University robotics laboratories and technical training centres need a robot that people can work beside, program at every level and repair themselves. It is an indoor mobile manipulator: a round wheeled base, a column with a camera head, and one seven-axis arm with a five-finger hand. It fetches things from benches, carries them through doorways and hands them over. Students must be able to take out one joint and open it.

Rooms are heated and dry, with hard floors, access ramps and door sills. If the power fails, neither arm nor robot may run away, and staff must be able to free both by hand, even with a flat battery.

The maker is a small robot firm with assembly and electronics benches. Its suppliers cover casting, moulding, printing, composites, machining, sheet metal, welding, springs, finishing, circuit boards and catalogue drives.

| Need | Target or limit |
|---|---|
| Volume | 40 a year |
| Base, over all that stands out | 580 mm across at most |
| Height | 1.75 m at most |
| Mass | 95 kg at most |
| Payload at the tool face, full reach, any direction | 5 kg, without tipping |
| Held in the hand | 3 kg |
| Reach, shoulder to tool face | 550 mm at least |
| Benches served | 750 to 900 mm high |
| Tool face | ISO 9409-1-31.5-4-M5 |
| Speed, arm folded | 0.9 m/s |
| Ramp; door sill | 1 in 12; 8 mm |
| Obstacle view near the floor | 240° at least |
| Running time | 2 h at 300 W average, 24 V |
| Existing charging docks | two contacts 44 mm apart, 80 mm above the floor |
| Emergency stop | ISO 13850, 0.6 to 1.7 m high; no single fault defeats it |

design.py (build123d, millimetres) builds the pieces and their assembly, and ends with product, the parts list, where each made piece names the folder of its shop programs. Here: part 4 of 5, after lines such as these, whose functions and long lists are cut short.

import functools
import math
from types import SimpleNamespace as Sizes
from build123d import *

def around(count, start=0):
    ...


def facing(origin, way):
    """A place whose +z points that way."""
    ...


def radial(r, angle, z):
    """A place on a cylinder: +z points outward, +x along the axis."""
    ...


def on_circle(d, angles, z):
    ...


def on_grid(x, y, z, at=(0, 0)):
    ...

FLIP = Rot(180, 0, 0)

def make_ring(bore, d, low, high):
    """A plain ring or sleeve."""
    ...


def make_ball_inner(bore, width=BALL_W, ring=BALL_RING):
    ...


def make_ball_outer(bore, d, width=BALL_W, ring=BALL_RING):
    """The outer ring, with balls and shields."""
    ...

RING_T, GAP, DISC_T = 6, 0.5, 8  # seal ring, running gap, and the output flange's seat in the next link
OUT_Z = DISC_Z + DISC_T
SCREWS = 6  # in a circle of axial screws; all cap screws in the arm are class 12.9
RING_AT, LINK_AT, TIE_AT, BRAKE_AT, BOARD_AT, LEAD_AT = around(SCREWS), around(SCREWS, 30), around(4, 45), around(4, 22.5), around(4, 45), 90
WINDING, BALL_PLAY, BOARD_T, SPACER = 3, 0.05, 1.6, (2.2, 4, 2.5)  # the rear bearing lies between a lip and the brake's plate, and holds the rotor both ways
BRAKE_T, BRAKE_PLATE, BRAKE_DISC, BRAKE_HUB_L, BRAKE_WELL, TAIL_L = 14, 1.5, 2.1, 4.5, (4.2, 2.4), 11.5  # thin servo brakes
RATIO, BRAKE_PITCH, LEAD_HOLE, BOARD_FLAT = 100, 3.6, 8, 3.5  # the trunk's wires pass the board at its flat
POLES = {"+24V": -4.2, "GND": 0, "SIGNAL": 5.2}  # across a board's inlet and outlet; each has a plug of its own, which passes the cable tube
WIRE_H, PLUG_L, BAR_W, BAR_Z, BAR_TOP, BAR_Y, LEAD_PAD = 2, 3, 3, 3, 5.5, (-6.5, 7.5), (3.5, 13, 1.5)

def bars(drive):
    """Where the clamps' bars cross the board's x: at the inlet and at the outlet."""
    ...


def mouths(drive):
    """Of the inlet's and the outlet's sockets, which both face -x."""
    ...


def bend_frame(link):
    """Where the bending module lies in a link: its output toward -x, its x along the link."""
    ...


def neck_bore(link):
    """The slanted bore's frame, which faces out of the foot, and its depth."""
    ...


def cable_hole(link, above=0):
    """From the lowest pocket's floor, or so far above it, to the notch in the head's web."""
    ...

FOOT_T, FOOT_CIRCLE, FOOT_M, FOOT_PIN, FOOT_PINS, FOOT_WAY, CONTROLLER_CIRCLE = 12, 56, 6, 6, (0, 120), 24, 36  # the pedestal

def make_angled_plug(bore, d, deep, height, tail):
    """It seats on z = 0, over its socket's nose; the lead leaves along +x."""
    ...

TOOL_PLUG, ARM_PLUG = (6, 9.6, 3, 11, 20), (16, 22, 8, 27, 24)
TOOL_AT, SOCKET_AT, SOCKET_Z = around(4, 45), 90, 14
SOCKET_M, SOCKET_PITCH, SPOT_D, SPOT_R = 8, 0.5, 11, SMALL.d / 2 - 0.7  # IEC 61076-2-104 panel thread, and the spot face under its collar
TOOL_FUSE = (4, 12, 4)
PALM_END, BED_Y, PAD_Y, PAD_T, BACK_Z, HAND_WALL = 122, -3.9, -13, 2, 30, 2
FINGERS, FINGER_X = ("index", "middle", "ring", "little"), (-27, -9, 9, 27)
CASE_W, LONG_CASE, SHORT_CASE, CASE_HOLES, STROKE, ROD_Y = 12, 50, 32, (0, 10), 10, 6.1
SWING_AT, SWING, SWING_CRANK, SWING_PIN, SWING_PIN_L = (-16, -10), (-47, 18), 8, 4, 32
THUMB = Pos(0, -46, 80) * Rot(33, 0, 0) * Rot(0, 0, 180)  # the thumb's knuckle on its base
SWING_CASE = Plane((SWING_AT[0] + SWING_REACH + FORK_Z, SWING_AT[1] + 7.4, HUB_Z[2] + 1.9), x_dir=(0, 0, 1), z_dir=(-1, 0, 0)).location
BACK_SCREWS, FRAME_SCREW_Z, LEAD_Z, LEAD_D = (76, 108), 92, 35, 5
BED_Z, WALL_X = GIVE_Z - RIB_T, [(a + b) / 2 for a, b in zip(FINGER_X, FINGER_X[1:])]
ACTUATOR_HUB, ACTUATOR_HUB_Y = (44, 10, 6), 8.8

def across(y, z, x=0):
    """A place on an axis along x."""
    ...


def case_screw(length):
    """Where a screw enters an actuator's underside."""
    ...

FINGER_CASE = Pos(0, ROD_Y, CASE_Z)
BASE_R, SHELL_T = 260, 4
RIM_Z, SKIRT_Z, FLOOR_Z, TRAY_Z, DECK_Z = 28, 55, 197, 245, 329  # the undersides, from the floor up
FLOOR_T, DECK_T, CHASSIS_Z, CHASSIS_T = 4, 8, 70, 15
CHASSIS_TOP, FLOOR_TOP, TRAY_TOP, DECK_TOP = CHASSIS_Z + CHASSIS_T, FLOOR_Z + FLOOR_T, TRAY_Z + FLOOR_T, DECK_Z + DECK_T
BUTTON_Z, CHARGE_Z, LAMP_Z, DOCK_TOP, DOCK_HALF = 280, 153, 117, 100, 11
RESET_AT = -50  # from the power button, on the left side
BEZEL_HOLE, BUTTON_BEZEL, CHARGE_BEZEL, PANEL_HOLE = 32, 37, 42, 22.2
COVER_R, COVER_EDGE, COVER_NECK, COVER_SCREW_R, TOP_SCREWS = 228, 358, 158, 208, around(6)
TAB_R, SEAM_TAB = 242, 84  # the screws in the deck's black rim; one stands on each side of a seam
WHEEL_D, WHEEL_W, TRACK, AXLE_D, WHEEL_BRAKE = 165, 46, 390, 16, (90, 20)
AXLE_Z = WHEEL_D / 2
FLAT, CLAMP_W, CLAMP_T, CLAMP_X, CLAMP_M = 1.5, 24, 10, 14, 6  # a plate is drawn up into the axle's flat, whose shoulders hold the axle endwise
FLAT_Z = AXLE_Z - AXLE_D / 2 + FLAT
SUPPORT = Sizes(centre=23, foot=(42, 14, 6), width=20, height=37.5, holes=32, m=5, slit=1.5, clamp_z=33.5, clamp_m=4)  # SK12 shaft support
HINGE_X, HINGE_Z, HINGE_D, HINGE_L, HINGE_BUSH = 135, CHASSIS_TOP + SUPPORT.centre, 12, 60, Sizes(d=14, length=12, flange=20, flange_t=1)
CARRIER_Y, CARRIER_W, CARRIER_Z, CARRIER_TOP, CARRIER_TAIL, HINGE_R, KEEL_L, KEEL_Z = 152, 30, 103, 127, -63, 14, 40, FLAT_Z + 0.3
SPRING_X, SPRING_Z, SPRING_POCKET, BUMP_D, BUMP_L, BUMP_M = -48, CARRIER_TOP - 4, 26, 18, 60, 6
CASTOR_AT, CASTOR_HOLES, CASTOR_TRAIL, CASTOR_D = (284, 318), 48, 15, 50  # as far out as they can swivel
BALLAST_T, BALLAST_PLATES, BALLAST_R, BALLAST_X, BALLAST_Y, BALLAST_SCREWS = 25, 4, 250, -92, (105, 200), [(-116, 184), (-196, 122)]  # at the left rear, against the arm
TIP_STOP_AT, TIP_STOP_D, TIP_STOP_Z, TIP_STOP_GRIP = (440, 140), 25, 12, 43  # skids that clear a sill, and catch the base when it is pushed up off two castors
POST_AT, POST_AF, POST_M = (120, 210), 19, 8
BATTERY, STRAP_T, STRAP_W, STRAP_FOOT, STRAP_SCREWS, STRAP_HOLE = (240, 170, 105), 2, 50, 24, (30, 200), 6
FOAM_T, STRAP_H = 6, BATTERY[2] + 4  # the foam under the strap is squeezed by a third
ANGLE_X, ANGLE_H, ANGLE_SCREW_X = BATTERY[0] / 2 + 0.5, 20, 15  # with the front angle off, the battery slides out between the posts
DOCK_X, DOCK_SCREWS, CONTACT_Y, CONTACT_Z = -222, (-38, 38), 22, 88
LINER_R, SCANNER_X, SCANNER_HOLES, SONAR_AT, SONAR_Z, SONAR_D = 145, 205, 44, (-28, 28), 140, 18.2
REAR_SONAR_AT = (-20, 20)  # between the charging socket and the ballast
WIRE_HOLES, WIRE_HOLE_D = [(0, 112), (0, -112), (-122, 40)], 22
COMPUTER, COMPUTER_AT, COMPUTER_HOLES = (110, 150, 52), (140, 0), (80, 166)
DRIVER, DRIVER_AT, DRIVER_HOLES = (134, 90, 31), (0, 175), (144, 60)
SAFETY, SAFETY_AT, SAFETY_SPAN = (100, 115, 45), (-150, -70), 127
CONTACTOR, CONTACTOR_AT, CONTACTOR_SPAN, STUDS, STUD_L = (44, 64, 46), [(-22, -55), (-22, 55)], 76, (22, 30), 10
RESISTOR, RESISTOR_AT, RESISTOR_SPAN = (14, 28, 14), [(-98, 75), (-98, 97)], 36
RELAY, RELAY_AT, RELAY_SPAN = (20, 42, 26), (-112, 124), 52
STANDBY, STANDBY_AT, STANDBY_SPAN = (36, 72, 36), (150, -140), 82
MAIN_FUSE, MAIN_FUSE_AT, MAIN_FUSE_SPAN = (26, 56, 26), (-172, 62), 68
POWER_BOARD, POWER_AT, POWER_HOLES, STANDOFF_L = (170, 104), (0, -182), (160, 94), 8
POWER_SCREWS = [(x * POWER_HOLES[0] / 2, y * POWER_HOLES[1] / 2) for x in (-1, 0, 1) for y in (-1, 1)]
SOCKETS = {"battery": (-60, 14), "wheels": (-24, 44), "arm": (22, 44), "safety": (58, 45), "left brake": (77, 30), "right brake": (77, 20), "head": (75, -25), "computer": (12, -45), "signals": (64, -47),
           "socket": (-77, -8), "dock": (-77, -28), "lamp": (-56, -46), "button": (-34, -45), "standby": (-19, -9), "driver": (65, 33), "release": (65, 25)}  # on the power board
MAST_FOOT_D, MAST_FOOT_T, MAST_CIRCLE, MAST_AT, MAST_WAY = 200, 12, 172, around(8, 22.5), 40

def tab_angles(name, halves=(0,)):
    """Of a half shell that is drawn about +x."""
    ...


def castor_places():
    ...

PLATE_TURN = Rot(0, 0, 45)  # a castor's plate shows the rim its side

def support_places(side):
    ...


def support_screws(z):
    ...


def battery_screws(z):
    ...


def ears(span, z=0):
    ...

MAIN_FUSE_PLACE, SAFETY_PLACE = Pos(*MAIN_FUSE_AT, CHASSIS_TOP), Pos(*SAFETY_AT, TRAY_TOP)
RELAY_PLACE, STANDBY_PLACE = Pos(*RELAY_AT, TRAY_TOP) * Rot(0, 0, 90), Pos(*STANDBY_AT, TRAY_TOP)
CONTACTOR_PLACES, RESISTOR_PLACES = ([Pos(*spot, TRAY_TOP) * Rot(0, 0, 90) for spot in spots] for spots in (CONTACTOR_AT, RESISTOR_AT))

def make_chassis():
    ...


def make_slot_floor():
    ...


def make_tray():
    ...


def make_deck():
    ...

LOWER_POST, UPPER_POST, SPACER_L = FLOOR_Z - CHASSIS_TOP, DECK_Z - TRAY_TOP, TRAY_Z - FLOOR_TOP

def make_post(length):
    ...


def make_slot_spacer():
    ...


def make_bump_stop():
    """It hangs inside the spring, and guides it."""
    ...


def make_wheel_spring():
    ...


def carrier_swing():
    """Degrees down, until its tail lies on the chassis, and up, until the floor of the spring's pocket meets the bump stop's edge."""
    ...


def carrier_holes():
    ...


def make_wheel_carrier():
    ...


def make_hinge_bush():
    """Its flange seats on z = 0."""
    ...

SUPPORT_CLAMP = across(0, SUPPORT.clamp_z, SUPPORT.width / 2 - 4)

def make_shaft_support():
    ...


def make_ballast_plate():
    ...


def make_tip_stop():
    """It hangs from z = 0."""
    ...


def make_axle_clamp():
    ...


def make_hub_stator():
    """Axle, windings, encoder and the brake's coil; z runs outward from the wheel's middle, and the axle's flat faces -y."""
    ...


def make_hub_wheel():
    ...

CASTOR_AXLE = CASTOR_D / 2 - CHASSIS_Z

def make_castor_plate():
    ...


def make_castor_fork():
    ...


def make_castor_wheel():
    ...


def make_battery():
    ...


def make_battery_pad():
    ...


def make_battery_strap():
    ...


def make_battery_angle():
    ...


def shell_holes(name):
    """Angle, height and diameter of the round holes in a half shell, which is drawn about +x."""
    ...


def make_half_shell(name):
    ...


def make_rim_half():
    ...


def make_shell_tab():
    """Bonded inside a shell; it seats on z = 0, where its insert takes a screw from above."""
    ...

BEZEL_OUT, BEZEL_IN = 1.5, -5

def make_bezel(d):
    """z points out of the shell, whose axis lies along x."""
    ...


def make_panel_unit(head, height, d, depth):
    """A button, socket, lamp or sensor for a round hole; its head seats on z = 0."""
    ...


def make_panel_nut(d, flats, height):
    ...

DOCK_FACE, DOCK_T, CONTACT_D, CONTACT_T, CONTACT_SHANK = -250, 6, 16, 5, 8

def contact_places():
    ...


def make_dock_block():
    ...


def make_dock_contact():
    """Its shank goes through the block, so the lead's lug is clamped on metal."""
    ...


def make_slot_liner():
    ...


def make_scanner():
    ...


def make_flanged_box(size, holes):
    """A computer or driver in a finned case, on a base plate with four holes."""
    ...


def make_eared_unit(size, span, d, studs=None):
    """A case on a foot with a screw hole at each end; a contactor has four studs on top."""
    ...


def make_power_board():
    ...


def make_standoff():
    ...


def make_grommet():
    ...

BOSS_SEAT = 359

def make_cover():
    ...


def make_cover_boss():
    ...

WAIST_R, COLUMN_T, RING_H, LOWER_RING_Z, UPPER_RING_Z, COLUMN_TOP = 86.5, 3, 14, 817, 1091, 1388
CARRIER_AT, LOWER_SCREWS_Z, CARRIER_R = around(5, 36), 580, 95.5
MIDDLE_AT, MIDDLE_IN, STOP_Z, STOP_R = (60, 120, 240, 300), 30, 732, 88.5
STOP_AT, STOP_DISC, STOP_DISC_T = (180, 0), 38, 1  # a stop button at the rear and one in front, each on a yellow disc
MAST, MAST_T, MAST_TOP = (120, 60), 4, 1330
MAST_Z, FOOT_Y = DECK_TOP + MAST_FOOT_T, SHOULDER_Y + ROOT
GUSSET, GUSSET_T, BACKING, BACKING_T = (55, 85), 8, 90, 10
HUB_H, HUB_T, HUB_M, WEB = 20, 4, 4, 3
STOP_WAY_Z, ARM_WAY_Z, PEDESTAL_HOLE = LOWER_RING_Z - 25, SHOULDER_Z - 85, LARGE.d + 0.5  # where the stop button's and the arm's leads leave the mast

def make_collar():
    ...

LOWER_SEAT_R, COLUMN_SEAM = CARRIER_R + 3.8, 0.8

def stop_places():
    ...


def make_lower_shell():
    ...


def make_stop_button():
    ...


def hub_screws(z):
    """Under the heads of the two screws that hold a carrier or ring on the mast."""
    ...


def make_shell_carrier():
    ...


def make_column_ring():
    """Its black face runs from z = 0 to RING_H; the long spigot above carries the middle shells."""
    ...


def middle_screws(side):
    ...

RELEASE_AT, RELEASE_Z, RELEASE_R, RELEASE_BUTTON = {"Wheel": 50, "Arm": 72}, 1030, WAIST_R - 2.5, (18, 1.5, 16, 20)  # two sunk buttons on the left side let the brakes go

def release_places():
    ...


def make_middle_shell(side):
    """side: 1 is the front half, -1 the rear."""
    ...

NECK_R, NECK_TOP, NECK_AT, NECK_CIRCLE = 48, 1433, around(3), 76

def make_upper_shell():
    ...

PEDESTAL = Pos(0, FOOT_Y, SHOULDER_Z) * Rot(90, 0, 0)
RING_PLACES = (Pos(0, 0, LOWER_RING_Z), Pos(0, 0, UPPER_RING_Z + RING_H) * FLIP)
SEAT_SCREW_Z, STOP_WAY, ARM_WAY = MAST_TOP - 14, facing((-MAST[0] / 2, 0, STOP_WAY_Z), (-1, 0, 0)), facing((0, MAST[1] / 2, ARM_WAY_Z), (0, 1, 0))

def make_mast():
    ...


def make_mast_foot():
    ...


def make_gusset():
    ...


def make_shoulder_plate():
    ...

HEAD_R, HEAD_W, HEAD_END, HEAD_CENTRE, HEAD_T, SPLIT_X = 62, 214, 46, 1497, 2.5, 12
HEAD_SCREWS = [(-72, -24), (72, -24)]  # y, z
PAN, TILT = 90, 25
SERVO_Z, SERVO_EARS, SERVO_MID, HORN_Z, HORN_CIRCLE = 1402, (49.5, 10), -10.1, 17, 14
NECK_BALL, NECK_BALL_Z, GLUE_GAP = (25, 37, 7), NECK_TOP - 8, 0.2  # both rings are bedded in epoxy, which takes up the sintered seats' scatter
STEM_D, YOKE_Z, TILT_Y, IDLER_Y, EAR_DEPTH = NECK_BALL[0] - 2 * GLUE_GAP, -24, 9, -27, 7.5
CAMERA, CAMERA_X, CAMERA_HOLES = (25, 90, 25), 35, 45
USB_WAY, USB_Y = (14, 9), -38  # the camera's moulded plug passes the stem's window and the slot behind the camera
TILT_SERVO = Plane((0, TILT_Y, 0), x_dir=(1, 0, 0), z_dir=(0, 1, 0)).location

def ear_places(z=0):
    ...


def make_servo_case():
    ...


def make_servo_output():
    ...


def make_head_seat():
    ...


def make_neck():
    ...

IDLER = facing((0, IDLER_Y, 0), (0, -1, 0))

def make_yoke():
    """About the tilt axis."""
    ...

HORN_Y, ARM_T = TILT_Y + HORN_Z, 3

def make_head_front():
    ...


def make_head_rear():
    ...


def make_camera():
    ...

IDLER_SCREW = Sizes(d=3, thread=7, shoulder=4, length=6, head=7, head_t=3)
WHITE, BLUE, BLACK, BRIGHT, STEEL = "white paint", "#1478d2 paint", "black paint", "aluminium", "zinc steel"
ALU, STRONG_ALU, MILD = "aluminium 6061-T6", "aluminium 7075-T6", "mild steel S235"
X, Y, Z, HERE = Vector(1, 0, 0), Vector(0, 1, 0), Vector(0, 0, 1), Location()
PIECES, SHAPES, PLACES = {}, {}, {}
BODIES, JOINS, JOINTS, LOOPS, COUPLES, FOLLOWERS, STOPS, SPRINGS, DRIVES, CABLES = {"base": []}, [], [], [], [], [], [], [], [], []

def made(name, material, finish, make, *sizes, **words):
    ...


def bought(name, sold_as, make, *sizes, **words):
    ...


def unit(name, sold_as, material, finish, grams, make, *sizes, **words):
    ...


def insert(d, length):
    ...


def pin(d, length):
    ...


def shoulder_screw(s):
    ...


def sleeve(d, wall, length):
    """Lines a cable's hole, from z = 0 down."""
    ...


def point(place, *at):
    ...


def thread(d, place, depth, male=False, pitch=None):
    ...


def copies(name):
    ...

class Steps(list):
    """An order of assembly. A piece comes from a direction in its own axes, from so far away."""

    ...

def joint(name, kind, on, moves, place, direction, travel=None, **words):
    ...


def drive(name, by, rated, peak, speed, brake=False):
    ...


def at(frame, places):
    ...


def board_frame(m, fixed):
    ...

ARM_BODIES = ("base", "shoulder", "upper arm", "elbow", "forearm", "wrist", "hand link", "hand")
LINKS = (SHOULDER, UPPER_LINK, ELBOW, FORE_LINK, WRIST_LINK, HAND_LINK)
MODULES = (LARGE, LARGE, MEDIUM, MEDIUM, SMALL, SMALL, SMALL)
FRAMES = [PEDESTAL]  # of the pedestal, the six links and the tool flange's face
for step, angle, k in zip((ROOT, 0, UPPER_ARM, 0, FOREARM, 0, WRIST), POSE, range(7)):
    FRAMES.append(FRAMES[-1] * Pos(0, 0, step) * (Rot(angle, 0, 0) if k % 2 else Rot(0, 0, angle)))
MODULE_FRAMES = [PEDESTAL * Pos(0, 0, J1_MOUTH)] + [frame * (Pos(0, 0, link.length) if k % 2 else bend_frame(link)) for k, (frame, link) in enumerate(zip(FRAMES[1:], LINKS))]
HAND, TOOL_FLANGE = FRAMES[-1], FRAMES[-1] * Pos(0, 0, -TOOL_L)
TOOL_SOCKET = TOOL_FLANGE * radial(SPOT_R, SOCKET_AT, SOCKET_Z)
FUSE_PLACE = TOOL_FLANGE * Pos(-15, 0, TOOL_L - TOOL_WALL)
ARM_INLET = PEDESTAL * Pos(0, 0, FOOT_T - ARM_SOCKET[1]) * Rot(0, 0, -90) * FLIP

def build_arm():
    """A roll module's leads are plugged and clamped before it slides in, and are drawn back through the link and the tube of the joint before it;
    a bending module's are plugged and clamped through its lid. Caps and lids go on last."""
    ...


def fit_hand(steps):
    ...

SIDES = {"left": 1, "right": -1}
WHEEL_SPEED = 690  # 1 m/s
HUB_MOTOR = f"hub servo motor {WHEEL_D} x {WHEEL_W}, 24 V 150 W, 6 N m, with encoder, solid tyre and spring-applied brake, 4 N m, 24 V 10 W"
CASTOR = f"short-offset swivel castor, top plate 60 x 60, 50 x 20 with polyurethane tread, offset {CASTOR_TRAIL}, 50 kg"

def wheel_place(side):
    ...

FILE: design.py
def build_wheel(order, name, side):
    steps, carrier, wheel, place = Steps(), f"{name} carrier", f"{name} wheel", Pos(0, side * CARRIER_Y, 0)
    hinge, seat, (down, up) = place * Pos(HINGE_X, 0, HINGE_Z), place * Pos(SPRING_X, 0, SPRING_Z), carrier_swing()
    block = steps.put(made("Wheel carrier", ALU, BRIGHT, make_wheel_carrier), place, carrier)
    bush = unit("Hinge bush", f"flanged composite bush {HINGE_D} x {HINGE_BUSH.d} x {HINGE_BUSH.length}, flange {HINGE_BUSH.flange}", MILD, "steel", 5, make_hinge_bush)
    steps.pins(bush, [hinge * facing(k * Y * CARRIER_W / 2, k * Y) for k in (-1, 1)], carrier, block)
    motor = steps.together([(unit("Hub motor stator", HUB_MOTOR, "steel C45", "steel", 1900, make_hub_stator), wheel_place(side), carrier),
                            (unit("Hub motor wheel", HUB_MOTOR, "rubber", "black rubber", 1800, make_hub_wheel), wheel_place(side), wheel)])
    steps.put(made("Axle clamp", MILD, STEEL, make_axle_clamp), place * Pos(0, 0, FLAT_Z - CLAMP_T), carrier, -Z, 20)
    steps.screws("ISO4762", CLAMP_M, 60, [place * h.place for h in carrier_holes()], carrier)
    JOINS.append([motor[0], block, "clamp"])
    axle = steps.put(pin(HINGE_D, HINGE_L), hinge * facing(side * Y * HINGE_L / 2, -side * Y), travel=HINGE_L)
    for foot in support_places(side):
        steps.put(unit("Shaft support", f"shaft support SK{HINGE_D}, slit, for a clamp screw M{SUPPORT.clamp_m}", ALU, BRIGHT, 30, make_shaft_support,
                       threads=[thread(SUPPORT.clamp_m, across(0, SUPPORT.clamp_z, -SUPPORT.slit / 2), (SUPPORT.width - SUPPORT.slit) / 2)]), foot, direction=Y * math.copysign(1, foot.position.Y - side * CARRIER_Y), travel=16, clamp=axle)
        steps.screws("ISO4762", SUPPORT.clamp_m, 16, [foot * SUPPORT_CLAMP], sunk=4)
    order.group(wheel, steps, travel=210)
    order.screws("ISO4762", SUPPORT.m, 20, [foot * p for foot in support_places(side) for p in support_screws(SUPPORT.foot[2])])
    spring = order.put(made("Wheel spring", "spring steel", "blackened steel", make_wheel_spring), seat, carrier, travel=20)
    SPRINGS.append({"copy": spring, "from": [carrier, point(seat)], "to": ["base", point(seat, 0, 0, FLOOR_Z - SPRING_Z)]})
    joint(carrier, "hinge", "base", carrier, hinge, Y, (down, up))
    STOPS.extend([{"joint": carrier, "at": down, "between": [block, "Chassis plate-1"]}, {"joint": carrier, "at": up, "between": [block, f"Bump stop-{len(PLACES['Wheel carrier'])}"]}])
    joint(wheel, "hinge", carrier, wheel, Pos(0, side * TRACK / 2, AXLE_Z), Y)
    drive(wheel, motor, 6, 15, WHEEL_SPEED, brake=True)


def panel_part(steps, name, sold_as, finish, grams, sizes, place, out, behind):
    """A unit in a round hole, and its nut."""
    d, (flats, height) = sizes[2], {22: (25, 4), 18: (22, 4), 16: (19, 4), 8: (11, 2.5)}[sizes[2]]
    pitch, stop = 1 if d > 8 else 0.75, "stop" in name
    steps.put(unit(name, sold_as, "PA6", finish, grams, *((make_stop_button,) if stop else (make_panel_unit, *sizes)), threads=[thread(d, HERE, 11 if stop else sizes[3] - 4, True, pitch)]), place * Pos(0, 0, out))
    steps.put(unit(f"Panel nut M{d}", f"panel nut M{d} x {pitch}", "brass C360", "nickel", round(d * d / 90, 1), make_panel_nut, d, flats, height, threads=[thread(d, HERE, height, pitch=pitch)]), place * Pos(0, 0, behind), direction=-Z, travel=sizes[3])


def build_half_shell(order, name):
    steps, turn = Steps(), Rot(0, 0, 180 if "rear" in name else 0)
    shell = steps.put(made(name.capitalize(), "ABS", WHITE, make_half_shell, name), turn)
    if "skirt" in name:
        steps.put(made("Rim half", "PA12", BLUE, make_rim_half), turn, direction=-Z, glue=shell)
    tabs = [turn * Rot(0, 0, angle) * Pos(0, 0, FLOOR_Z if "skirt" in name else DECK_Z) * FLIP for angle in tab_angles(name)]
    for tab in tabs:
        block = steps.put(made("Shell tab", "PA12", "white plastic", make_shell_tab), tab, direction=-X, glue=shell)
        steps.put(insert(4, 8), tab * Pos(TAB_R, 0, 0) * FLIP, travel=10, press=block)  # melted in with a hot tip
    for angle, z, d in shell_holes(name):
        place = turn * radial(BASE_R, angle, z)
        if z == SONAR_Z:
            panel_part(steps, "Ultrasonic sensor", "ultrasonic range sensor M18, 12 V 20 mA, RS485", "black plastic", 20, (22, 1.5, 18, 30), place, 0, -SHELL_T - 0.3)
        elif z == LAMP_Z:
            panel_part(steps, "Charge lamp", "signal lamp 8 mm, 24 V 15 mA", "grey plastic", 4, (10, 1.5, 8, 18), place, 0, -SHELL_T - 0.1)
        elif z == CHARGE_Z:
            steps.put(made("Socket bezel", "PA12", BLACK, make_bezel, CHARGE_BEZEL), place, glue=shell)
            panel_part(steps, "Charging socket", "charging socket 22 mm with cap, 2 poles, 30 V 10 A", "black plastic", 25, (28, 4, 22, 26), place, BEZEL_OUT, BEZEL_IN)
        else:
            steps.put(made("Button bezel", "PA12", BLACK, make_bezel, BUTTON_BEZEL), place, glue=shell)
            button = ("Reset button", "push button 22 mm, flush, 1 NO, 24 V 1 A", "#1478d2 plastic") if angle else ("Power button", "latching power switch 22 mm, flush, 24 V 5 A", "steel")
            panel_part(steps, *button, 30, (25, 2, 22, 32), place, BEZEL_OUT, BEZEL_IN)
    order.group(name, steps, turn, X, 270)
    through, length = (FLOOR_T, 12) if "skirt" in name else (DECK_T, 16)
    order.screws("ISO7380", 4, length, [tab * Pos(TAB_R, 0, -through) * FLIP for tab in tabs])


def eared_units(steps, name, sold_as, material, finish, grams, places, size, span, d, studs=None):
    steps.several(unit(name, sold_as, material, finish, grams, make_eared_unit, size, span, d, studs), places)
    steps.screws("ISO4762", d, 6 if places[0].position.Z > FLOOR_Z else 10, [place * p for place in places for p in ears(span, 2)])


def build_base(order):
    order.put(made("Chassis plate", MILD, BLACK, make_chassis), HERE)
    for k, place in enumerate(castor_places(), 1):
        axle = place * Pos(-CASTOR_TRAIL, 0, CASTOR_AXLE) * Rot(90, 0, 0)
        order.together([(unit("Castor plate", CASTOR, MILD, STEEL, 86, make_castor_plate), place * PLATE_TURN, "base"), (unit("Castor fork", CASTOR, MILD, STEEL, 93, make_castor_fork), place, f"castor {k}"),
                        (unit("Castor wheel", CASTOR, "TPU", "dark grey plastic", 28, make_castor_wheel), place, f"castor wheel {k}")], -Z)
        order.screws("ISO4762", 6, 12, [place * PLATE_TURN * p * FLIP for p in on_grid(CASTOR_HOLES, CASTOR_HOLES, -2)])
        joint(f"castor {k}", "hinge", "base", f"castor {k}", place, Z)
        joint(f"castor wheel {k}", "hinge", f"castor {k}", f"castor wheel {k}", axle, -Z)
    order.several(made("Tip stop", "acetal (POM)", "black plastic", make_tip_stop), on_grid(*TIP_STOP_AT, CHASSIS_Z), direction=-Z, travel=10)
    order.screws("ISO4762", 8, 55, [p * FLIP for p in on_grid(*TIP_STOP_AT, CHASSIS_Z - TIP_STOP_GRIP)], sunk=15)
    for name, side in SIDES.items():
        build_wheel(order, name, side)
    for k in range(BALLAST_PLATES):
        order.put(made("Ballast plate", MILD, BLACK, make_ballast_plate), Pos(0, 0, CHASSIS_TOP + k * BALLAST_T))
    order.screws("ISO4762", 8, 110, [Pos(*spot, CHASSIS_TOP + BALLAST_PLATES * BALLAST_T) for spot in BALLAST_SCREWS])
    order.put(unit("Battery", "lithium iron phosphate battery 24 V 30 Ah, with 60 A protection board and thermistor", "ABS", "dark blue plastic", 6800, make_battery), Pos(0, 0, CHASSIS_TOP), travel=120)
    padded, dock = Steps(), Steps()
    strap = padded.put(made("Battery strap", MILD, BLACK, make_battery_strap), Pos(0, 0, CHASSIS_TOP))
    padded.put(made("Battery pad", "foam", "black rubber", make_battery_pad), Pos(0, 0, CHASSIS_TOP + STRAP_H - FOAM_T), direction=-Z, glue=strap)
    order.group("strap", padded, travel=120)
    order.several(made("Battery angle", MILD, BLACK, make_battery_angle), [Rot(0, 0, turn) * Pos(ANGLE_X, 0, CHASSIS_TOP) for turn in around(2)], travel=20)
    order.screws("ISO4762", 5, 12, battery_screws(CHASSIS_TOP + STRAP_T))
    dock.put(made("Dock block", "PA12", BLACK, make_dock_block), HERE)
    dock.several(made("Dock contact", "brass C360", "nickel", make_dock_contact), contact_places())
    dock.several(unit("Large washer M4", "large or penny washer ISO7093 M4, 12 x 1, zinc steel", MILD, STEEL, 0.8, make_ring, 4.3, 12, 0, 1), [p * Pos(0, 0, -DOCK_T) * FLIP for p in contact_places()], travel=5)
    dock.screws("ISO4762", 4, 10, [p * Pos(0, 0, -DOCK_T - 1) * FLIP for p in contact_places()])
    order.group("dock", dock, travel=60)
    order.screws("ISO4762", 5, 20, [Pos(DOCK_X, y, CHASSIS_TOP + 8) for y in DOCK_SCREWS])
    eared_units(order, "Main fuse", "bolt-down fuse 60 A 58 V in a covered holder", "PA6", "black plastic", 45, [MAIN_FUSE_PLACE], MAIN_FUSE, MAIN_FUSE_SPAN, 4)
    order.several(made("Lower post", ALU, BRIGHT, make_post, LOWER_POST), on_grid(*POST_AT, CHASSIS_TOP), travel=120)
    order.screws("ISO4762", POST_M, 30, [p * FLIP for p in on_grid(*POST_AT, CHASSIS_Z)])

    grommet = unit("Grommet", f"rubber grommet {WIRE_HOLE_D - 4} x {WIRE_HOLE_D} x {FLOOR_T}", "rubber", "black rubber", 2, make_grommet)
    floor, tray = Steps(), Steps()
    for steps, name, material, make, z in ((floor, "Slot floor", MILD, make_slot_floor, FLOOR_Z), (tray, "Electronics tray", ALU, make_tray, TRAY_Z)):
        steps.put(made(name, material, BLACK, make), HERE)
        steps.several(grommet, [Pos(*p, z) for p in WIRE_HOLES], travel=10)
    scanner_threads = [thread(3, p * FLIP, 7) for p in on_grid(SCANNER_HOLES, SCANNER_HOLES, 0)]
    floor.put(unit("Laser scanner", "laser scanner 58 x 58 x 39, 12 m, 5 V 0.5 A", "PC", "black plastic", 170, make_scanner, threads=scanner_threads), Pos(SCANNER_X, 0, FLOOR_TOP))
    floor.screws("ISO4762", 3, 10, [p * FLIP for p in on_grid(SCANNER_HOLES, SCANNER_HOLES, FLOOR_Z, (SCANNER_X, 0))])
    floor.several(made("Bump stop", "acetal (POM)", "black plastic", make_bump_stop), [Pos(SPRING_X, side * CARRIER_Y, FLOOR_Z - BUMP_L) for side in SIDES.values()], direction=-Z, travel=10)
    floor.screws("ISO7380", BUMP_M, 16, [Pos(SPRING_X, side * CARRIER_Y, FLOOR_TOP) for side in SIDES.values()])
    order.group("slot floor", floor, travel=70)
    for name in ("front skirt", "rear skirt"):
        build_half_shell(order, name)
    order.screws("ROD", POST_M, 80, on_grid(*POST_AT, FLOOR_Z + 66))
    order.several(made("Slot spacer", ALU, BRIGHT, make_slot_spacer), on_grid(*POST_AT, FLOOR_TOP), travel=70)
    order.put(made("Slot liner", "PA12", BLACK, make_slot_liner), HERE, travel=70)
    for name, sold_as, grams, size, place, holes in (("Computer", "fanless industrial computer with inertial sensor, 12 V 3 A", 1100, COMPUTER, COMPUTER_AT, COMPUTER_HOLES),
                                                     ("Wheel driver", "two-channel hub motor driver, 24 V 2 x 15 A, CAN", 450, DRIVER, DRIVER_AT, DRIVER_HOLES)):
        tray.put(unit(name, sold_as, ALU, "black paint", grams, make_flanged_box, size, holes), Pos(*place, TRAY_TOP))
        tray.screws("ISO4762", 4, 6, on_grid(*holes, TRAY_TOP + 2, place))
    eared_units(tray, "Safety controller", "safety controller, two channels, reset and feedback inputs, three relay outputs 6 A with delays, 24 V 4 W", "PC", "yellow plastic", 330, [SAFETY_PLACE], SAFETY, SAFETY_SPAN, 4)
    eared_units(tray, "Contactor", "DC contactor, 2 poles 48 V 80 A, mirror contact, coil 24 V 7 W with suppressor", "PA6", "black plastic", 260, CONTACTOR_PLACES, CONTACTOR, CONTACTOR_SPAN, 4, STUDS)
    eared_units(tray, "Precharge resistor", "wirewound resistor 10 ohm 25 W in an aluminium case", ALU, "brass", 14, RESISTOR_PLACES, RESISTOR, RESISTOR_SPAN, 3)
    eared_units(tray, "Precharge relay", "force-guided relay, 2 NO 8 A and 1 NC, coil 24 V 0.5 W with suppressor", "PC", "black plastic", 35, [RELAY_PLACE], RELAY, RELAY_SPAN, 3)
    eared_units(tray, "Standby battery", "primary lithium battery 24 V 1.5 Ah, ten years' shelf life, with protection, thermistor fuse and plug", "ABS", "black plastic", 170, [STANDBY_PLACE], STANDBY, STANDBY_SPAN, 3)
    standoff = unit("Standoff", f"male-female hexagon standoff M3 x {STANDOFF_L} + {FLOOR_T}, 5.5 across flats, brass", "brass C360", "brass", 1.7, make_standoff, threads=[thread(3, Pos(0, 0, -0.75), FLOOR_T - 0.75, male=True), thread(3, Pos(0, 0, STANDOFF_L), 6)])
    tray.several(standoff, at(POWER_PLACE, [Pos(*spot, -STANDOFF_L) for spot in POWER_SCREWS]))
    tray.put(made("Power board", "FR4", "green plastic", make_power_board), POWER_PLACE)
    tray.screws("ISO4762", 3, 6, at(POWER_PLACE, [Pos(*spot, BOARD_T) for spot in POWER_SCREWS]))
    order.group("tray", tray)
    order.several(made("Upper post", ALU, BRIGHT, make_post, UPPER_POST), on_grid(*POST_AT, TRAY_TOP))
    order.put(made("Deck", "aluminium 5052-H32", BLACK, make_deck), HERE)
    order.screws("ISO4762", POST_M, 20, on_grid(*POST_AT, DECK_TOP))
    for name in ("front band", "rear band"):
        build_half_shell(order, name)


# ---------------------------------------------------------------- building the column and the head

POWER_PLACE = Pos(*POWER_AT, TRAY_TOP + STANDOFF_L)
HEAD, PAN_SERVO = Pos(0, 0, HEAD_CENTRE), Pos(0, 0, SERVO_Z)
OVER_MAST = MAST_TOP - DECK_TOP + 10


def build_column(order):
    mast, cover, lower = Steps(), Steps(), Steps()
    foot = mast.put(made("Mast foot", ALU, BRIGHT, make_mast_foot), Pos(0, 0, DECK_TOP))
    tube = mast.put(made("Mast", "aluminium 6063-T6", BRIGHT, make_mast), HERE, weld=foot)
    for side in (-1, 1):
        gusset = mast.put(made("Gusset", ALU, BRIGHT, make_gusset), Plane((-side * GUSSET_T / 2, side * MAST[1] / 2, MAST_Z), x_dir=side * Y, z_dir=side * X).location, direction=X, weld=foot)
        JOINS.append([gusset, tube, "weld"])
    mast.put(sleeve(MAST_WAY, 1.5, 22), Pos(0, 0, MAST_Z + 1), direction=-Z, travel=30, glue=foot)
    order.group("mast", mast)
    order.screws("ISO4762", 8, 20, on_circle(MAST_CIRCLE, MAST_AT, MAST_Z))
    shell = cover.put(made("Base cover", "ABS", WHITE, make_cover), HERE)
    for angle in TOP_SCREWS:
        cover.put(made("Cover boss", "PA12", "white plastic", make_cover_boss), Rot(0, 0, angle), direction=-Z, glue=shell)
    order.group("cover", cover, travel=OVER_MAST)
    order.screws("ISO4762", 4, 30, on_circle(2 * COVER_SCREW_R, TOP_SCREWS, BOSS_SEAT))
    order.put(made("Collar", "PA12", BLUE, make_collar), HERE, travel=OVER_MAST)
    order.put(made("Shell carrier", "PA12", "white plastic", make_shell_carrier), Pos(0, 0, LOWER_SCREWS_Z), travel=OVER_MAST)
    order.screws("ISO7380", HUB_M, 8, hub_screws(LOWER_SCREWS_Z + 4))
    lower.put(made("Lower column shell", "PA12", WHITE, make_lower_shell), HERE)
    for place in stop_places():
        lower.put(unit("Stop disc", f"yellow ground disc for an emergency stop, {STOP_DISC} x 16.2 x {STOP_DISC_T}", "ABS", "yellow plastic", 1, make_ring, 16.2, STOP_DISC, 0, STOP_DISC_T), place)
        panel_part(lower, "Emergency stop button", "emergency stop 16 mm, 30 mm mushroom head, short body, 2 NC, 24 V 3 A", "#c0281e plastic", 25, (30, 21, 16, 24), place, STOP_DISC_T, -5)
    order.group("lower column", lower, travel=OVER_MAST)
    order.screws("TAPPING", 3.5, 13, [radial(LOWER_SEAT_R, angle, LOWER_SCREWS_Z) for angle in CARRIER_AT])
    order.put("Grommet", STOP_WAY * Pos(0, 0, -MAST_T), travel=10)
    for place, direction in zip(RING_PLACES, (Z, -Z)):
        order.put(made("Column ring", "PA12", BLACK, make_column_ring), place, direction=direction, travel=OVER_MAST)
        order.screws("ISO7380", HUB_M, 8, at(place, hub_screws(RING_H + 12)))
    order.put("Grommet", ARM_WAY * Pos(0, 0, -MAST_T), travel=10)
    order.group("arm", build_arm(), PEDESTAL, Z, 110)
    order.put(made("Shoulder plate", ALU, BRIGHT, make_shoulder_plate), PEDESTAL * Pos(0, 0, -MAST_T - BACKING_T), direction=-Z)
    order.screws("ISO4762", FOOT_M, 25, [PEDESTAL * p * FLIP for p in on_circle(FOOT_CIRCLE, around(SCREWS, 30), -MAST_T - BACKING_T)])
    plug = unit("Arm plug", "angled plug, 2 poles 25 A and 3 signal poles, keyed", "PA6", "black plastic", 25, make_angled_plug, *ARM_PLUG)
    order.put(plug, ARM_INLET, travel=20, press="Arm controller-1")  # its own nut screws onto the socket
    for side, name in ((1, "Front middle shell"), (-1, "Rear middle shell")):
        if side > 0:
            front = Steps()
            front.put(made(name, "PA12", WHITE, make_middle_shell, side), HERE)
            for place in release_places():
                panel_part(front, "Brake release button", "short-body push button 16 mm, 20 deep, momentary, 1 NO, 24 V 3 A", "steel", 14, RELEASE_BUTTON, place, 0, -COLUMN_T)
            order.group("front middle shell", front, HERE, X, 100)
        else:
            order.put(made(name, "PA12", WHITE, make_middle_shell, side), HERE, direction=-X, travel=100)
        order.screws("TAPPING", 3.5, 13, middle_screws(side))
    order.put(made("Head seat", "PA12", "white plastic", make_head_seat), HERE)
    order.screws("TAPPING", 4.2, 13, [facing((0, side * MAST[1] / 2, SEAT_SCREW_Z), side * Y) for side in (-1, 1)])
    order.put(made("Upper column shell", "PA12", WHITE, make_upper_shell), HERE, travel=310)


def build_servo(order, name, place, on, moves, travel):
    sold_as = "bus servo 40 x 20 x 37 with round horn and magnetic encoder, 6 V 2.6 A, 2 N m"
    parts = order.together([(unit("Servo case", sold_as, "PA6", "black plastic", 55, make_servo_case), place, on),
                            (unit("Servo output", sold_as, ALU, BRIGHT, 5, make_servo_output, threads=[thread(3, p, 3.5) for p in on_circle(HORN_CIRCLE, around(4), HORN_Z)]), place, moves)])
    order.screws("TAPPING", 2.9, 9.5, at(place, ear_places(2.5)), on)
    joint(name, "hinge", on, moves, place, Z, (-travel, travel))
    drive(name, parts, 1, 2, 60)


def build_head(order):
    build_servo(order, "head pan", PAN_SERVO, "base", "head yoke", PAN)
    neck = order.put(made("Neck", "PA12", BLUE, make_neck), HERE, travel=50)
    order.screws("TAPPING", 3.5, 19, on_circle(NECK_CIRCLE, NECK_AT, COLUMN_TOP + 4))
    outer, inner = order.together([(bought("Bearing 6805 outer", "BEARING 6805", make_ball_outer, *NECK_BALL, 3.8), Pos(0, 0, NECK_BALL_Z), "base"),
                                   (bought("Bearing 6805 inner", "BEARING 6805", make_ball_inner, NECK_BALL[0], NECK_BALL[2], 3.8), Pos(0, 0, NECK_BALL_Z), "head yoke")])
    JOINS.append([outer, neck, "glue"])
    yoke = order.put(made("Head yoke", "PA12", BLACK, make_yoke), HEAD, "head yoke", glue=inner)
    order.put(insert(3, 6), HEAD * IDLER, "head yoke", Z, 8, press=yoke)  # melted in with a hot tip
    order.screws("ISO4762", 3, 6, at(PAN_SERVO, on_circle(HORN_CIRCLE, around(2), HORN_Z + 3)), "head yoke")
    build_servo(order, "head tilt", HEAD * TILT_SERVO, "head yoke", "head", TILT)
    face = Steps()
    face.put(made("Head front", "PA12", WHITE, make_head_front), HEAD, "head")
    camera_threads = [thread(3, across(y, 0) * FLIP, 4) for y in (-CAMERA_HOLES / 2, CAMERA_HOLES / 2)]
    face.put(unit("Depth camera", "stereo depth camera 90 x 25 x 25, USB, 5 V 0.7 A", ALU, "black paint", 72, make_camera, threads=camera_threads), HEAD * Pos(CAMERA_X, 0, 0), "head", X)
    face.screws("ISO4762", 3, 6, [HEAD * across(y, 0, CAMERA_X - 3) * FLIP for y in (-CAMERA_HOLES / 2, CAMERA_HOLES / 2)], "head")
    order.group("face", face, HEAD, X, 70)
    order.screws("ISO4762", 3, 6, at(HEAD * TILT_SERVO, on_circle(HORN_CIRCLE, around(2), HORN_Z + ARM_T)), "head")
    order.put(shoulder_screw(IDLER_SCREW), HEAD * IDLER, "head yoke", Z, 14)
    order.put(made("Head rear", "PA12", WHITE, make_head_rear), HEAD, "head", -X, 80)
    order.screws("TAPPING", 3.5, 13, [HEAD * across(y, z, SPLIT_X - 4) * FLIP for y, z in HEAD_SCREWS], "head")


ORDER = Steps()
build_base(ORDER)
build_column(ORDER)
build_head(ORDER)
fit_hand(ORDER)



RED, BLACK_WIRE, GREY_WIRE = "red plastic", "black rubber", "grey plastic"
BEND = 3.4  # a bend's radius, in diameters


def cable(d, finish, *corners, bend=BEND):
    """A cable through corners, each a point on the base or (body, point); every corner is rounded."""
    bodies, spots = zip(*[(c[0], Vector(c[1])) if isinstance(c[0], str) else ("base", Vector(c)) for c in corners])
    legs = [b - a for a, b in zip(spots, spots[1:])]
    through = [(bodies[0], spots[0], legs[0])]
    wanted = [0, *(max(bend * d * math.tan(math.radians(a.get_angle(b)) / 2), d / 4) for a, b in zip(legs, legs[1:])), 0]
    for k in range(1, len(legs)):
        before, after = legs[k - 1], legs[k]
        reach = wanted[k] * min(1, *((leg.length - 0.1) / (wanted[k] + other) for leg, other in ((before, wanted[k - 1]), (after, wanted[k + 1]))))  # two bends share a short leg
        through += [(bodies[k], spots[k] - before.normalized() * reach, before), (bodies[k], spots[k] + after.normalized() * reach, after)]
    through.append((bodies[-1], spots[-1], legs[-1]))
    CABLES.append({"d": d, "finish": finish, "through": [[body, [round(v, 2) for v in spot], [round(v, 3) for v in heading.normalized()]] for body, spot, heading in through]})


def on_body(body, frame, *spots):
    return [(body, point(frame, *spot)) for spot in spots]


TRUNK = {"+24V": (2, RED, 2.05), "GND": (2, BLACK_WIRE, 0), "SIGNAL": (2, GREY_WIRE, -2.05)}  # diameter, colour, and place across the bundle: twice 1.5 mm2, fine-stranded in PTFE, and three thin cores
TRUNK_R = 6.3  # of their bends


def run(body, frame, *spots):
    """Corners (x, z) that the trunk's wires pass side by side."""
    return lambda pole: on_body(body, frame, *[(x, TRUNK[pole][2], z) for x, z in spots])


def plugged(k, *xs):
    """Corners over the board of joint k + 1, where each wire lies in line with its plug."""
    return lambda pole: on_body(ARM_BODIES[k], board_frame(MODULES[k], MODULE_FRAMES[k]), *[(x, POLES[pole], BOARD_T + WIRE_H) for x in xs])


def trunk(*runs, poles=TRUNK):
    for pole in poles:
        cable(*TRUNK[pole][:2], *[corner for part in runs for corner in part(pole)], bend=TRUNK_R / TRUNK[pole][0])


def wire_arm():
    """The wires are free to twist from one board's outlet clamp to the next board's inlet clamp. Those to a roll module are longer by its depth; the spare lies in the link before it"""
    before = lambda k: bars(MODULES[k].drive)[0] - TRUNK_R - 0.3
    over = lambda k, x: run(ARM_BODIES[k], MODULE_FRAMES[k], (x, MODULES[k].board_z - BOARD_T - WIRE_H))
    inlet = lambda k: (over(k, before(k)), plugged(k, bars(MODULES[k].drive)[0] + 0.7, mouths(MODULES[k].drive)[0]))
    trunk(run("base", PEDESTAL, (before(0), FOOT_T + 18)), *inlet(0))
    for k, (m, fixed, body, child) in enumerate(zip(MODULES, MODULE_FRAMES, ARM_BODIES, ARM_BODIES[1:])):
        d = m.drive
        leave = plugged(k, mouths(d)[1], bars(d)[1] + 0.4), over(k, -1.2), run(body, fixed, (-1, m.ring_z + 10))
        if k == 6:
            flange = TOOL_FLANGE * Rot(0, 0, SOCKET_AT)
            trunk(*leave, run(child, flange, (0, -6), (0, SOCKET_Z - 2), (SPOT_R - 8, SOCKET_Z - 1)), poles=("GND", "SIGNAL"))
            ends = on_body(child, FUSE_PLACE, *[(0, y * (TOOL_FUSE[1] / 2 + out), -TOOL_FUSE[2] / 2) for y, out in ((-1, 8), (-1, 0), (1, 0), (1, 8))])
            trunk(*leave, run(child, flange, (0, -6), (0, SOCKET_Z - 2)), lambda pole: on_body(child, TOOL_FLANGE, (-2, -TOOL_FUSE[1] / 2 - 8, SOCKET_Z)) + ends[:2], poles=("+24V",))
            cable(1.2, RED, *ends[2:], *on_body(child, flange, (SPOT_R - 14, 2.2, SOCKET_Z + 1), (SPOT_R - 8, 2.2, SOCKET_Z + 1)))
        elif k % 2:
            way = cable_hole(LINKS[k])
            end = (way.place * Pos(0, 0, -way.depth - 3)).position
            trunk(*leave, run(child, FRAMES[k + 1] * bend_frame(LINKS[k]), (0, 0), (0, OUT_Z + 5)), run(child, FRAMES[k + 1], (end.X + 1.8, end.Z)), *inlet(k + 1))
        else:
            link, held = LINKS[k], MODULES[k + 1]
            bend = (neck_bore(link)[0] * Pos(link.way / 3, 0, -link.length / 2)).position
            trunk(*leave, run(child, FRAMES[k + 1], (0, -link.length - 6), (0, DISC_T + 3 - link.length), (bend.X, bend.Z)),
                  run(child, MODULE_FRAMES[k + 1], (-held.drive.beside, held.board_z + 8.3)), plugged(k + 1, -held.drive.beside, mouths(held.drive)[0]))  # along the brake, and round the board's flat
        for y in (-1, 0, 1):  # the motor's three phases
            side = (d.phase_lead + 0.05) * y
            cable(d.phase_lead, BLACK_WIRE, *on_body(body, fixed * Rot(0, 0, LEAD_AT), (min(m.groove / 2 - 2.2, d.phases), side, m.stack_end - WINDING + 0.3), (d.phases - 0.2, side, m.brake_z - 0.4),
                                                     (d.phases, d.phase_pitch * y, m.board_z + 3), (d.phases, d.phase_pitch * y, m.board_z)))
        for y in (-1, 1):  # the brake's coil
            cable(0.9, RED, *on_body(body, fixed * Rot(0, 0, -LEAD_AT), (d.brake / 2 - 1, BRAKE_PITCH / 2 * y, m.brake_z - BRAKE_T), (d.brake / 2 - 1, BRAKE_PITCH / 2 * y, m.board_z)))

def wire_hand():
    hub_z, lid, under = BED_Z - ACTUATOR_HUB[2], BED_Y + CASE_W, ACTUATOR_HUB_Y - ACTUATOR_HUB[1] / 2
    cable(3.5, BLACK_WIRE, *on_body("hand", TOOL_SOCKET, (TOOL_PLUG[4], 0, 8.7), (30, 0, 8.7)),
          *on_body("hand", HAND, (-38, 29, 62), (0, 26, 120), (78, 20, 186), (126, 10, 140), (92, 4, 68), (56, 3, LEAD_Z), (13, 3, LEAD_Z), (11, ACTUATOR_HUB_Y + 0.5, hub_z)), bend=9)
    swing = HAND * Pos(*SWING_AT, 0) * Rot(0, 0, SWING[1])
    for s, finish in ((-0.5, BLACK_WIRE), (0.5, RED)):
        hand = HAND * Pos(s, 0, 0)
        for name, x in zip(FINGERS, FINGER_X):  # over the spring, with slack for its give
            cable(0.9, finish, *on_body("hand", hand, (0.5 * x, lid + 2, BED_Z), (0.5 * x, lid + 3, BED_Z + 12)), *on_body(f"{name} case", hand, (0.88 * x, lid + 4, PALM_END - LONG_CASE + 2), (0.88 * x, lid, PALM_END - LONG_CASE + 3)))
        cable(0.9, finish, *on_body("hand", hand, (3, ACTUATOR_HUB_Y, hub_z), (3, ACTUATOR_HUB_Y, hub_z - 4), (3, SWING_CASE.position.Y + CASE_W / 2, hub_z - 4)))
        cable(0.9, finish, *on_body("hand", HAND * Pos(0, 0, s), (-ACTUATOR_HUB[0] / 2, under + 3, hub_z + 1.5), (-29, under + 2, hub_z + 1), (-29, -6, 47.5)), *on_body("thumb base", swing, (-7, -9, 48.5 + s)),
              *on_body("thumb base", swing * THUMB * FINGER_CASE * Pos(s, 0, 0) * case_screw(SHORT_CASE + 4), (0, 0, 8.5), (0, 0, 0)))


def socket(name, height, x=0, y=0):
    """The foot of a plug on the power board, and the corner above it."""
    return [point(POWER_PLACE, SOCKETS[name][0] + x, SOCKETS[name][1] + y, z) for z in (BOARD_T, height - POWER_PLACE.position.Z)]


SUPPLY = ((-1, BLACK_WIRE), (1, RED))
ARM_LEAD = ARM_INLET * Pos(ARM_PLUG[4], 0, ARM_PLUG[3] - 0.45 * ARM_PLUG[1])


def to_arm(x, y):
    """Up the mast, out through its grommet and into the arm's plug."""
    end = ARM_LEAD.position
    return [(x, y, 400), (x, y, ARM_WAY_Z), (x, end.Y, ARM_WAY_Z), (x, end.Y, end.Z)]


def wire_power():
    """The battery's leads are 10 mm2, the wheels' 4 and the arm's 2.5. Each contactor has a pole for the wheels' plus and one for the arm's."""
    (rear_x, rear_y), inner, (fuse_x, fuse_y) = WIRE_HOLES[2], DRIVER_AT[1] - DRIVER[1] / 2, MAIN_FUSE_AT
    charge_x, fuse_top, plug_z = -BASE_R - BEZEL_OUT + 26, CHASSIS_TOP + MAIN_FUSE[2], CHASSIS_TOP + 50
    down = lambda x, y, z: [(rear_x + x, rear_y + y, z), (rear_x + x, rear_y + y, FLOOR_Z - 3), (rear_x + x - 14, rear_y + 2 * y - 10, FLOOR_Z - 8)]
    for s, finish in SUPPLY:
        mouth, hole_at = point(POWER_PLACE, -POWER_BOARD[0] / 2, SOCKETS["battery"][1] + 5.45 * s, 7), (rear_x - 4.5, rear_y + 3.2 * s)
        end = [(*hole_at, plug_z + 9)] if s < 0 else [(*hole_at, 165), (fuse_x, fuse_y + 19, 150), (fuse_x, fuse_y + 19, fuse_top)]
        cable(6, finish, mouth, (-128 + 3.2 * s, *mouth[1:]), (-128 + 3.2 * s, -135, 303), (hole_at[0] + 3.2 * s, -10, 303), (*hole_at, 303), *end)
        cable(2.5, finish, *socket("socket", 311, 2.5 * s), (-112 + 1.4 * s, -100, 311), *down(2, 4 + 1.4 * s, 311), (charge_x + 25, 4 * s, CHARGE_Z), (charge_x, 4 * s, CHARGE_Z))
        cable(2.5, finish, *socket("dock", 316, 2.5 * s), (-106 + 1.4 * s, -100, 316), *down(2, -4 + 1.4 * s, 316), (-205, CONTACT_Y * s, 120), (DOCK_FACE + 8.5, CONTACT_Y * s, CONTACT_Z + 22), (DOCK_FACE + 8.5, CONTACT_Y * s, CONTACT_Z - 4.5))
        cable(1.4, finish, *socket("lamp", 320, -1.25 * s), (-100 - 0.8 * s, -100, 320), *down(6, 0.8 * s, 320), (-190, s, 140), (charge_x + 15, 1.5 * s, LAMP_Z), (18 - BASE_R, 1.5 * s, LAMP_Z))
    cable(6, RED, (-BATTERY[0] / 2 - 12, rear_y + 3, plug_z), (fuse_x, fuse_y - 19, plug_z), (fuse_x, fuse_y - 19, fuse_top))
    (x, first), (_, second), lug = *CONTACTOR_AT, TRAY_TOP + CONTACTOR[2] + STUD_L / 2
    wheels, arm, stud = x - STUDS[1] / 2, x + STUDS[1] / 2, STUDS[0] / 2
    for d, name, pole, (resistor_x, resistor_y), low in ((4, "wheels", wheels, RESISTOR_AT[0], lug - 3), (3, "arm", arm, RESISTOR_AT[1], lug - 3.6)):
        cable(d, RED, *socket(name, lug, 3.6), (pole, first - 40, lug), (pole, first - stud - 3, lug))
        cable(d, RED, (pole, first + stud + 3, lug), (pole, second - stud - 3, lug))
        # Across the second contactor lie the precharge resistor and a contact of the precharge relay, in series.
        near, top, contact = name == "wheels", TRAY_TOP + RESISTOR[2], RELAY_AT[0] + (-12 if name == "wheels" else 4)
        leave = lambda s: [(pole - 3, second + s * stud, low), *[(x + 2, second + s * 4, low)] * (not near), (-62, second + s * (stud if near else 4), low)]
        cable(1.6, RED, *leave(-1), (resistor_x + 8, resistor_y, low - 8), (resistor_x + 8, resistor_y, top))
        cable(1.6, RED, (resistor_x - 8, resistor_y, top), (resistor_x - 8, resistor_y, 284), (contact, RELAY_AT[1], 284), (contact, RELAY_AT[1], TRAY_TOP + RELAY[2]))
        cable(1.6, RED, *leave(1), (-78, 92 + 5 * near, low + 2 * near), (contact + 8, RELAY_AT[1], 291 + 3 * near), (contact + 8, RELAY_AT[1], TRAY_TOP + RELAY[2]))
    cable(4, RED, (wheels, second + stud + 3, lug), (wheels, 92, lug), (wheels, 108, 268), (wheels, inner, 268))
    cable(4, BLACK_WIRE, *socket("wheels", 311, -3.6), (wheels - 7, -90, 311), (wheels - 7, 88, 311), (wheels - 7, 108, 268), (wheels - 7, inner, 268))
    cable(3, RED, (arm, second + stud, lug + STUD_L / 2), (arm, second + stud, 319), (3.2, 10, 319), *to_arm(3.2, 10))
    cable(3, BLACK_WIRE, *socket("arm", 312, -3.6), (-3.2, -10, 312), *to_arm(-3.2, -10))
    cable(3, GREY_WIRE, *socket("button", BUTTON_Z), (-130, -195, BUTTON_Z), (-212, -128, BUTTON_Z), (-208, 0, BUTTON_Z), (32 - BASE_R - BEZEL_OUT, 0, BUTTON_Z))
    cable(4.5, BLACK_WIRE, *socket("computer", 292), (105, -125, 270), (105, -COMPUTER[1] / 2, 270))


def wire_safety():
    (x, y), computer_x = SAFETY_AT, COMPUTER_AT[0] - COMPUTER[0] / 2
    front, left, right, reset = x + SAFETY[0] / 2, y + SAFETY[1] / 2, y - SAFETY[1] / 2, radial(BASE_R + BEZEL_OUT, 180 + RESET_AT, BUTTON_Z)
    cable(4.5, GREY_WIRE, *socket("safety", 293), (30, -176, 293), (front - 10, -160, 286), (front - 10, right, 286))
    for k, (contactor_x, contactor_y) in enumerate(CONTACTOR_AT):  # coil and mirror contact
        cable(3, GREY_WIRE, *[(front, left - 12, 275), (-75, left - 12, 275), (-75, contactor_y, 275)] if k else [(front, contactor_y, 275)], (contactor_x - CONTACTOR[1] / 2, contactor_y, 275))
    cable(3.5, GREY_WIRE, (front, left - 6, 288), (-75, left - 6, 288), (-60, -10, 316), (-11, 0, 316), (-11, 0, 400), (-40, 0, 500), (-40, 0, STOP_WAY_Z), (-STOP_R + 17, 0, STOP_WAY_Z), (-STOP_R + 17, 0, STOP_Z + 7))
    stop = STOP_R - 17
    cable(3, GREY_WIRE, (-stop, 7, STOP_Z), (-stop, 30, STOP_Z), (-50, 52, STOP_Z), (50, 52, STOP_Z), (stop, 30, STOP_Z), (stop, 7, STOP_Z))  # round the mast to the front button
    cable(2.5, GREY_WIRE, (x - 30, left, BUTTON_Z), (x - 30, 60, BUTTON_Z), point(reset, 0, 0, -62), point(reset, 0, 0, -32))
    cable(2.5, GREY_WIRE, (front, left - 8, 258), (-70, left - 8, 258), (computer_x - 20, -20, 258), (computer_x, -20, 258))
    cable(2.5, GREY_WIRE, (front, left - 3, 264), (-68, left - 3, 264), (-68, 84, 264), (-20, 88, 264), (-20, DRIVER_AT[1] - DRIVER[1] / 2, 264))
    cable(2.5, GREY_WIRE, (x, left, 262), (x, 80, 262), (RELAY_AT[0] - 16, 95, 262), (RELAY_AT[0] - 16, RELAY_AT[1] - RELAY[0] / 2, 262))  # the precharge relay's coil and mirror contact


def wire_brakes():
    """The wheel driver's brake output, the standby battery and the two release buttons."""
    (wheel, arm), back, top, plug = release_places(), -RELEASE_BUTTON[3], TRAY_TOP + STANDBY[2], ARM_LEAD.position
    cable(2, GREY_WIRE, *socket("driver", 297), (35, -120, 297), (35, 100, 297), (35, 112, 262), (35, DRIVER_AT[1] - DRIVER[1] / 2, 262))
    cable(2.4, RED, *socket("standby", 301), (*STANDBY_AT, 301), (*STANDBY_AT, top))
    cable(2.5, GREY_WIRE, *socket("release", 325), (14, -95, 325), (1, -13, 325), (1, -13, 420), (6.3, -13, 600), (6.3, -13, ARM_WAY_Z), (6.3, 46, ARM_WAY_Z), (34, 48, ARM_WAY_Z + 20), (36, 45, RELEASE_Z - 18), point(wheel, 0, -2, back - 8), point(wheel, 0, -2, back))
    cable(1.4, RED, point(wheel, 3, 2, back), point(wheel, 3, 2, back - 7), point(arm, 3, -2, back - 7), point(arm, 3, -2, back))
    cable(1.4, RED, point(arm, -3, 0, back), point(arm, -3, 0, back - 7), (18, plug.Y + 3, plug.Z - 12), (0, plug.Y + 3, plug.Z - 12), (0, plug.Y + 3, plug.Z))


def wire_base():
    side_y, inner, computer_x = WIRE_HOLES[0][1], DRIVER_AT[1] - DRIVER[1] / 2, COMPUTER_AT[0] - COMPUTER[0] / 2
    for name, s in SIDES.items():  # the hub motors' phases and encoders, and their brakes
        axle = lambda x: [(f"{name} carrier", (x, s * (CARRIER_Y - CARRIER_W / 2), AXLE_Z)), (f"{name} carrier", (x, s * (side_y + 5), AXLE_Z))]
        over = [(-3.5, side_y + 1, 268)] if s > 0 else [(-3.5, -side_y - 1, 278), (24, -85, 278), (24, 90, 268)]
        cable(5, BLACK_WIRE, *axle(-1.3), (-3.5, s * (side_y + 1), 185), *over, (over[-1][0], inner, 268))
        over = [(-2, side_y - 5.5, 284), (40, 85, 284), (40, -125, 284)] if s > 0 else [(-2, 5.5 - side_y, 288), (35, -135, 288)]
        cable(2.4, RED, *axle(2.6), (-2, s * (side_y - 5.5), 185), *over, *socket(f"{name} brake", over[-1][2])[::-1])
    cable(3, GREY_WIRE, *socket("signals", 286), (120, -125, 270), (120, -COMPUTER[1] / 2, 270))
    cable(3, GREY_WIRE, (computer_x, 55, 272), (52, 55, 272), (44, 90, 272), (44, inner, 272))
    cable(3, GREY_WIRE, (computer_x, -10, 290), (30, -4, 290), (12, -4, 312), (12, -4, 370), *to_arm(0, 0))
    cable(3, BLACK_WIRE, (computer_x, 40, 262), (35, 60, 262), (4, side_y - 4, 264), (4, side_y - 4, 222), (110, 0, FLOOR_TOP + 8), (SCANNER_X - 29, 0, FLOOR_TOP + 8))
    left, right = (radial(BASE_R, angle, SONAR_Z) for angle in SONAR_AT[::-1])
    cable(2.5, GREY_WIRE, (computer_x, 47, 279), (30, 75, 279), (4, side_y + 4, 279), (4, side_y + 4, 176), (30, 127, 170), (110, 127, 160), point(left, 0, 3, -60), point(left, 0, 3, -30))
    cable(2.5, GREY_WIRE, point(left, 0, -3, -30), point(left, 0, -3, -60), point(right, 0, 0, -60), point(right, 0, 0, -30))
    rear_left, rear_right = (radial(BASE_R, 180 + angle, SONAR_Z) for angle in REAR_SONAR_AT)
    cable(2.5, GREY_WIRE, point(right, 0, 3, -30), point(right, 0, 3, -60), (120, -91.5, SONAR_Z), (-145, -91.5, SONAR_Z), point(rear_right, 0, -3, -60), point(rear_right, 0, -3, -30))  # between battery and posts
    cable(2.5, GREY_WIRE, point(rear_right, 0, 3, -30), point(rear_right, 0, 3, -45), (-185, -50, 122), (-185, 50, 122), point(rear_left, 0, 0, -45), point(rear_left, 0, 0, -30))


def wire_head():
    lead = (10.1, 0, -22.7)  # where a servo's leads leave its case
    up_mast = lambda y: [(8, y + 6, 400), (48, y, 600), (48, y, MAST_TOP - 90), (12, y, MAST_TOP - 8)]
    from_board = lambda x, y: [*socket("head", 322, x), (30 + x, -100, 322), (8, y + 6, 322), *up_mast(y)]
    up_stem = lambda x: [(x + 10, 20, SERVO_Z - 35), (x + 9, 22, SERVO_Z - 10), (x + 16, 28, SERVO_Z + 15),
                         *on_body("head yoke", PAN_SERVO, (x, 22, HORN_Z + 1.5), (x, 12, HORN_Z + 3.2), (x, 0, HORN_Z + 14), (x, -3, HEAD_CENTRE - SERVO_Z - 15.5))]
    cable(3, BLACK_WIRE, *from_board(-3.75, -8), (30, -3, SERVO_Z - 40), point(PAN_SERVO, 26, 0, lead[2] - 2), point(PAN_SERVO, *lead))
    cable(3, BLACK_WIRE, *from_board(1.25, -2), *up_stem(-1.7), *on_body("head yoke", HEAD, (22, -10, -15.5), (24, TILT_Y + lead[2], 0), (lead[0], TILT_Y + lead[2], 0)))
    cable(3, GREY_WIRE, (COMPUTER_AT[0] - COMPUTER[0] / 2, 12, 292), (8, 10, 292), *up_mast(4), *up_stem(1.5),
          *on_body("head", HEAD, (22, -21, -16), (8, USB_Y - 14, -17), (4, USB_Y - 6, 4), (20, USB_Y, 0), (CAMERA_X, USB_Y, 0)))


wire_power()
wire_safety()
wire_brakes()
wire_base()
wire_arm()
wire_hand()
wire_head()


if __name__ == "__main__":
    assembly = Compound(children=[
        *copies("Chassis plate"),  # Chassis plate
        *copies("Castor plate"),  # Castor plate
        *copies("Castor fork"),  # Castor fork
        *copies("Castor wheel"),  # Castor wheel
        *copies("Cap screw M6x12"),  # Cap screw M6x12
        *copies("Tip stop"),  # Tip stop
        *copies("Cap screw M8x55"),  # Cap screw M8x55
        *copies("Wheel carrier"),  # Wheel carrier
        *copies("Hinge bush"),  # Hinge bush
        *copies("Hub motor stator"),  # Hub motor stator
        *copies("Hub motor wheel"),  # Hub motor wheel
        *copies("Axle clamp"),  # Axle clamp
        *copies("Cap screw M6x60"),  # Cap screw M6x60
        *copies("Pin 12x60"),  # Pin 12x60
        *copies("Shaft support"),  # Shaft support
        *copies("Cap screw M4x16"),  # Cap screw M4x16
        *copies("Cap screw M5x20"),  # Cap screw M5x20
        *copies("Wheel spring"),  # Wheel spring
        *copies("Ballast plate"),  # Ballast plate
        *copies("Cap screw M8x110"),  # Cap screw M8x110
        *copies("Battery"),  # Battery
        *copies("Battery strap"),  # Battery strap
        *copies("Battery pad"),  # Battery pad
        *copies("Battery angle"),  # Battery angle
        *copies("Cap screw M5x12"),  # Cap screw M5x12
        *copies("Dock block"),  # Dock block
        *copies("Dock contact"),  # Dock contact
        *copies("Large washer M4"),  # Large washer M4
        *copies("Cap screw M4x10"),  # Cap screw M4x10
        *copies("Main fuse"),  # Main fuse
        *copies("Lower post"),  # Lower post
        *copies("Cap screw M8x30"),  # Cap screw M8x30
        *copies("Slot floor"),  # Slot floor
        *copies("Grommet"),  # Grommet
        *copies("Electronics tray"),  # Electronics tray
        *copies("Laser scanner"),  # Laser scanner
        *copies("Cap screw M3x10"),  # Cap screw M3x10
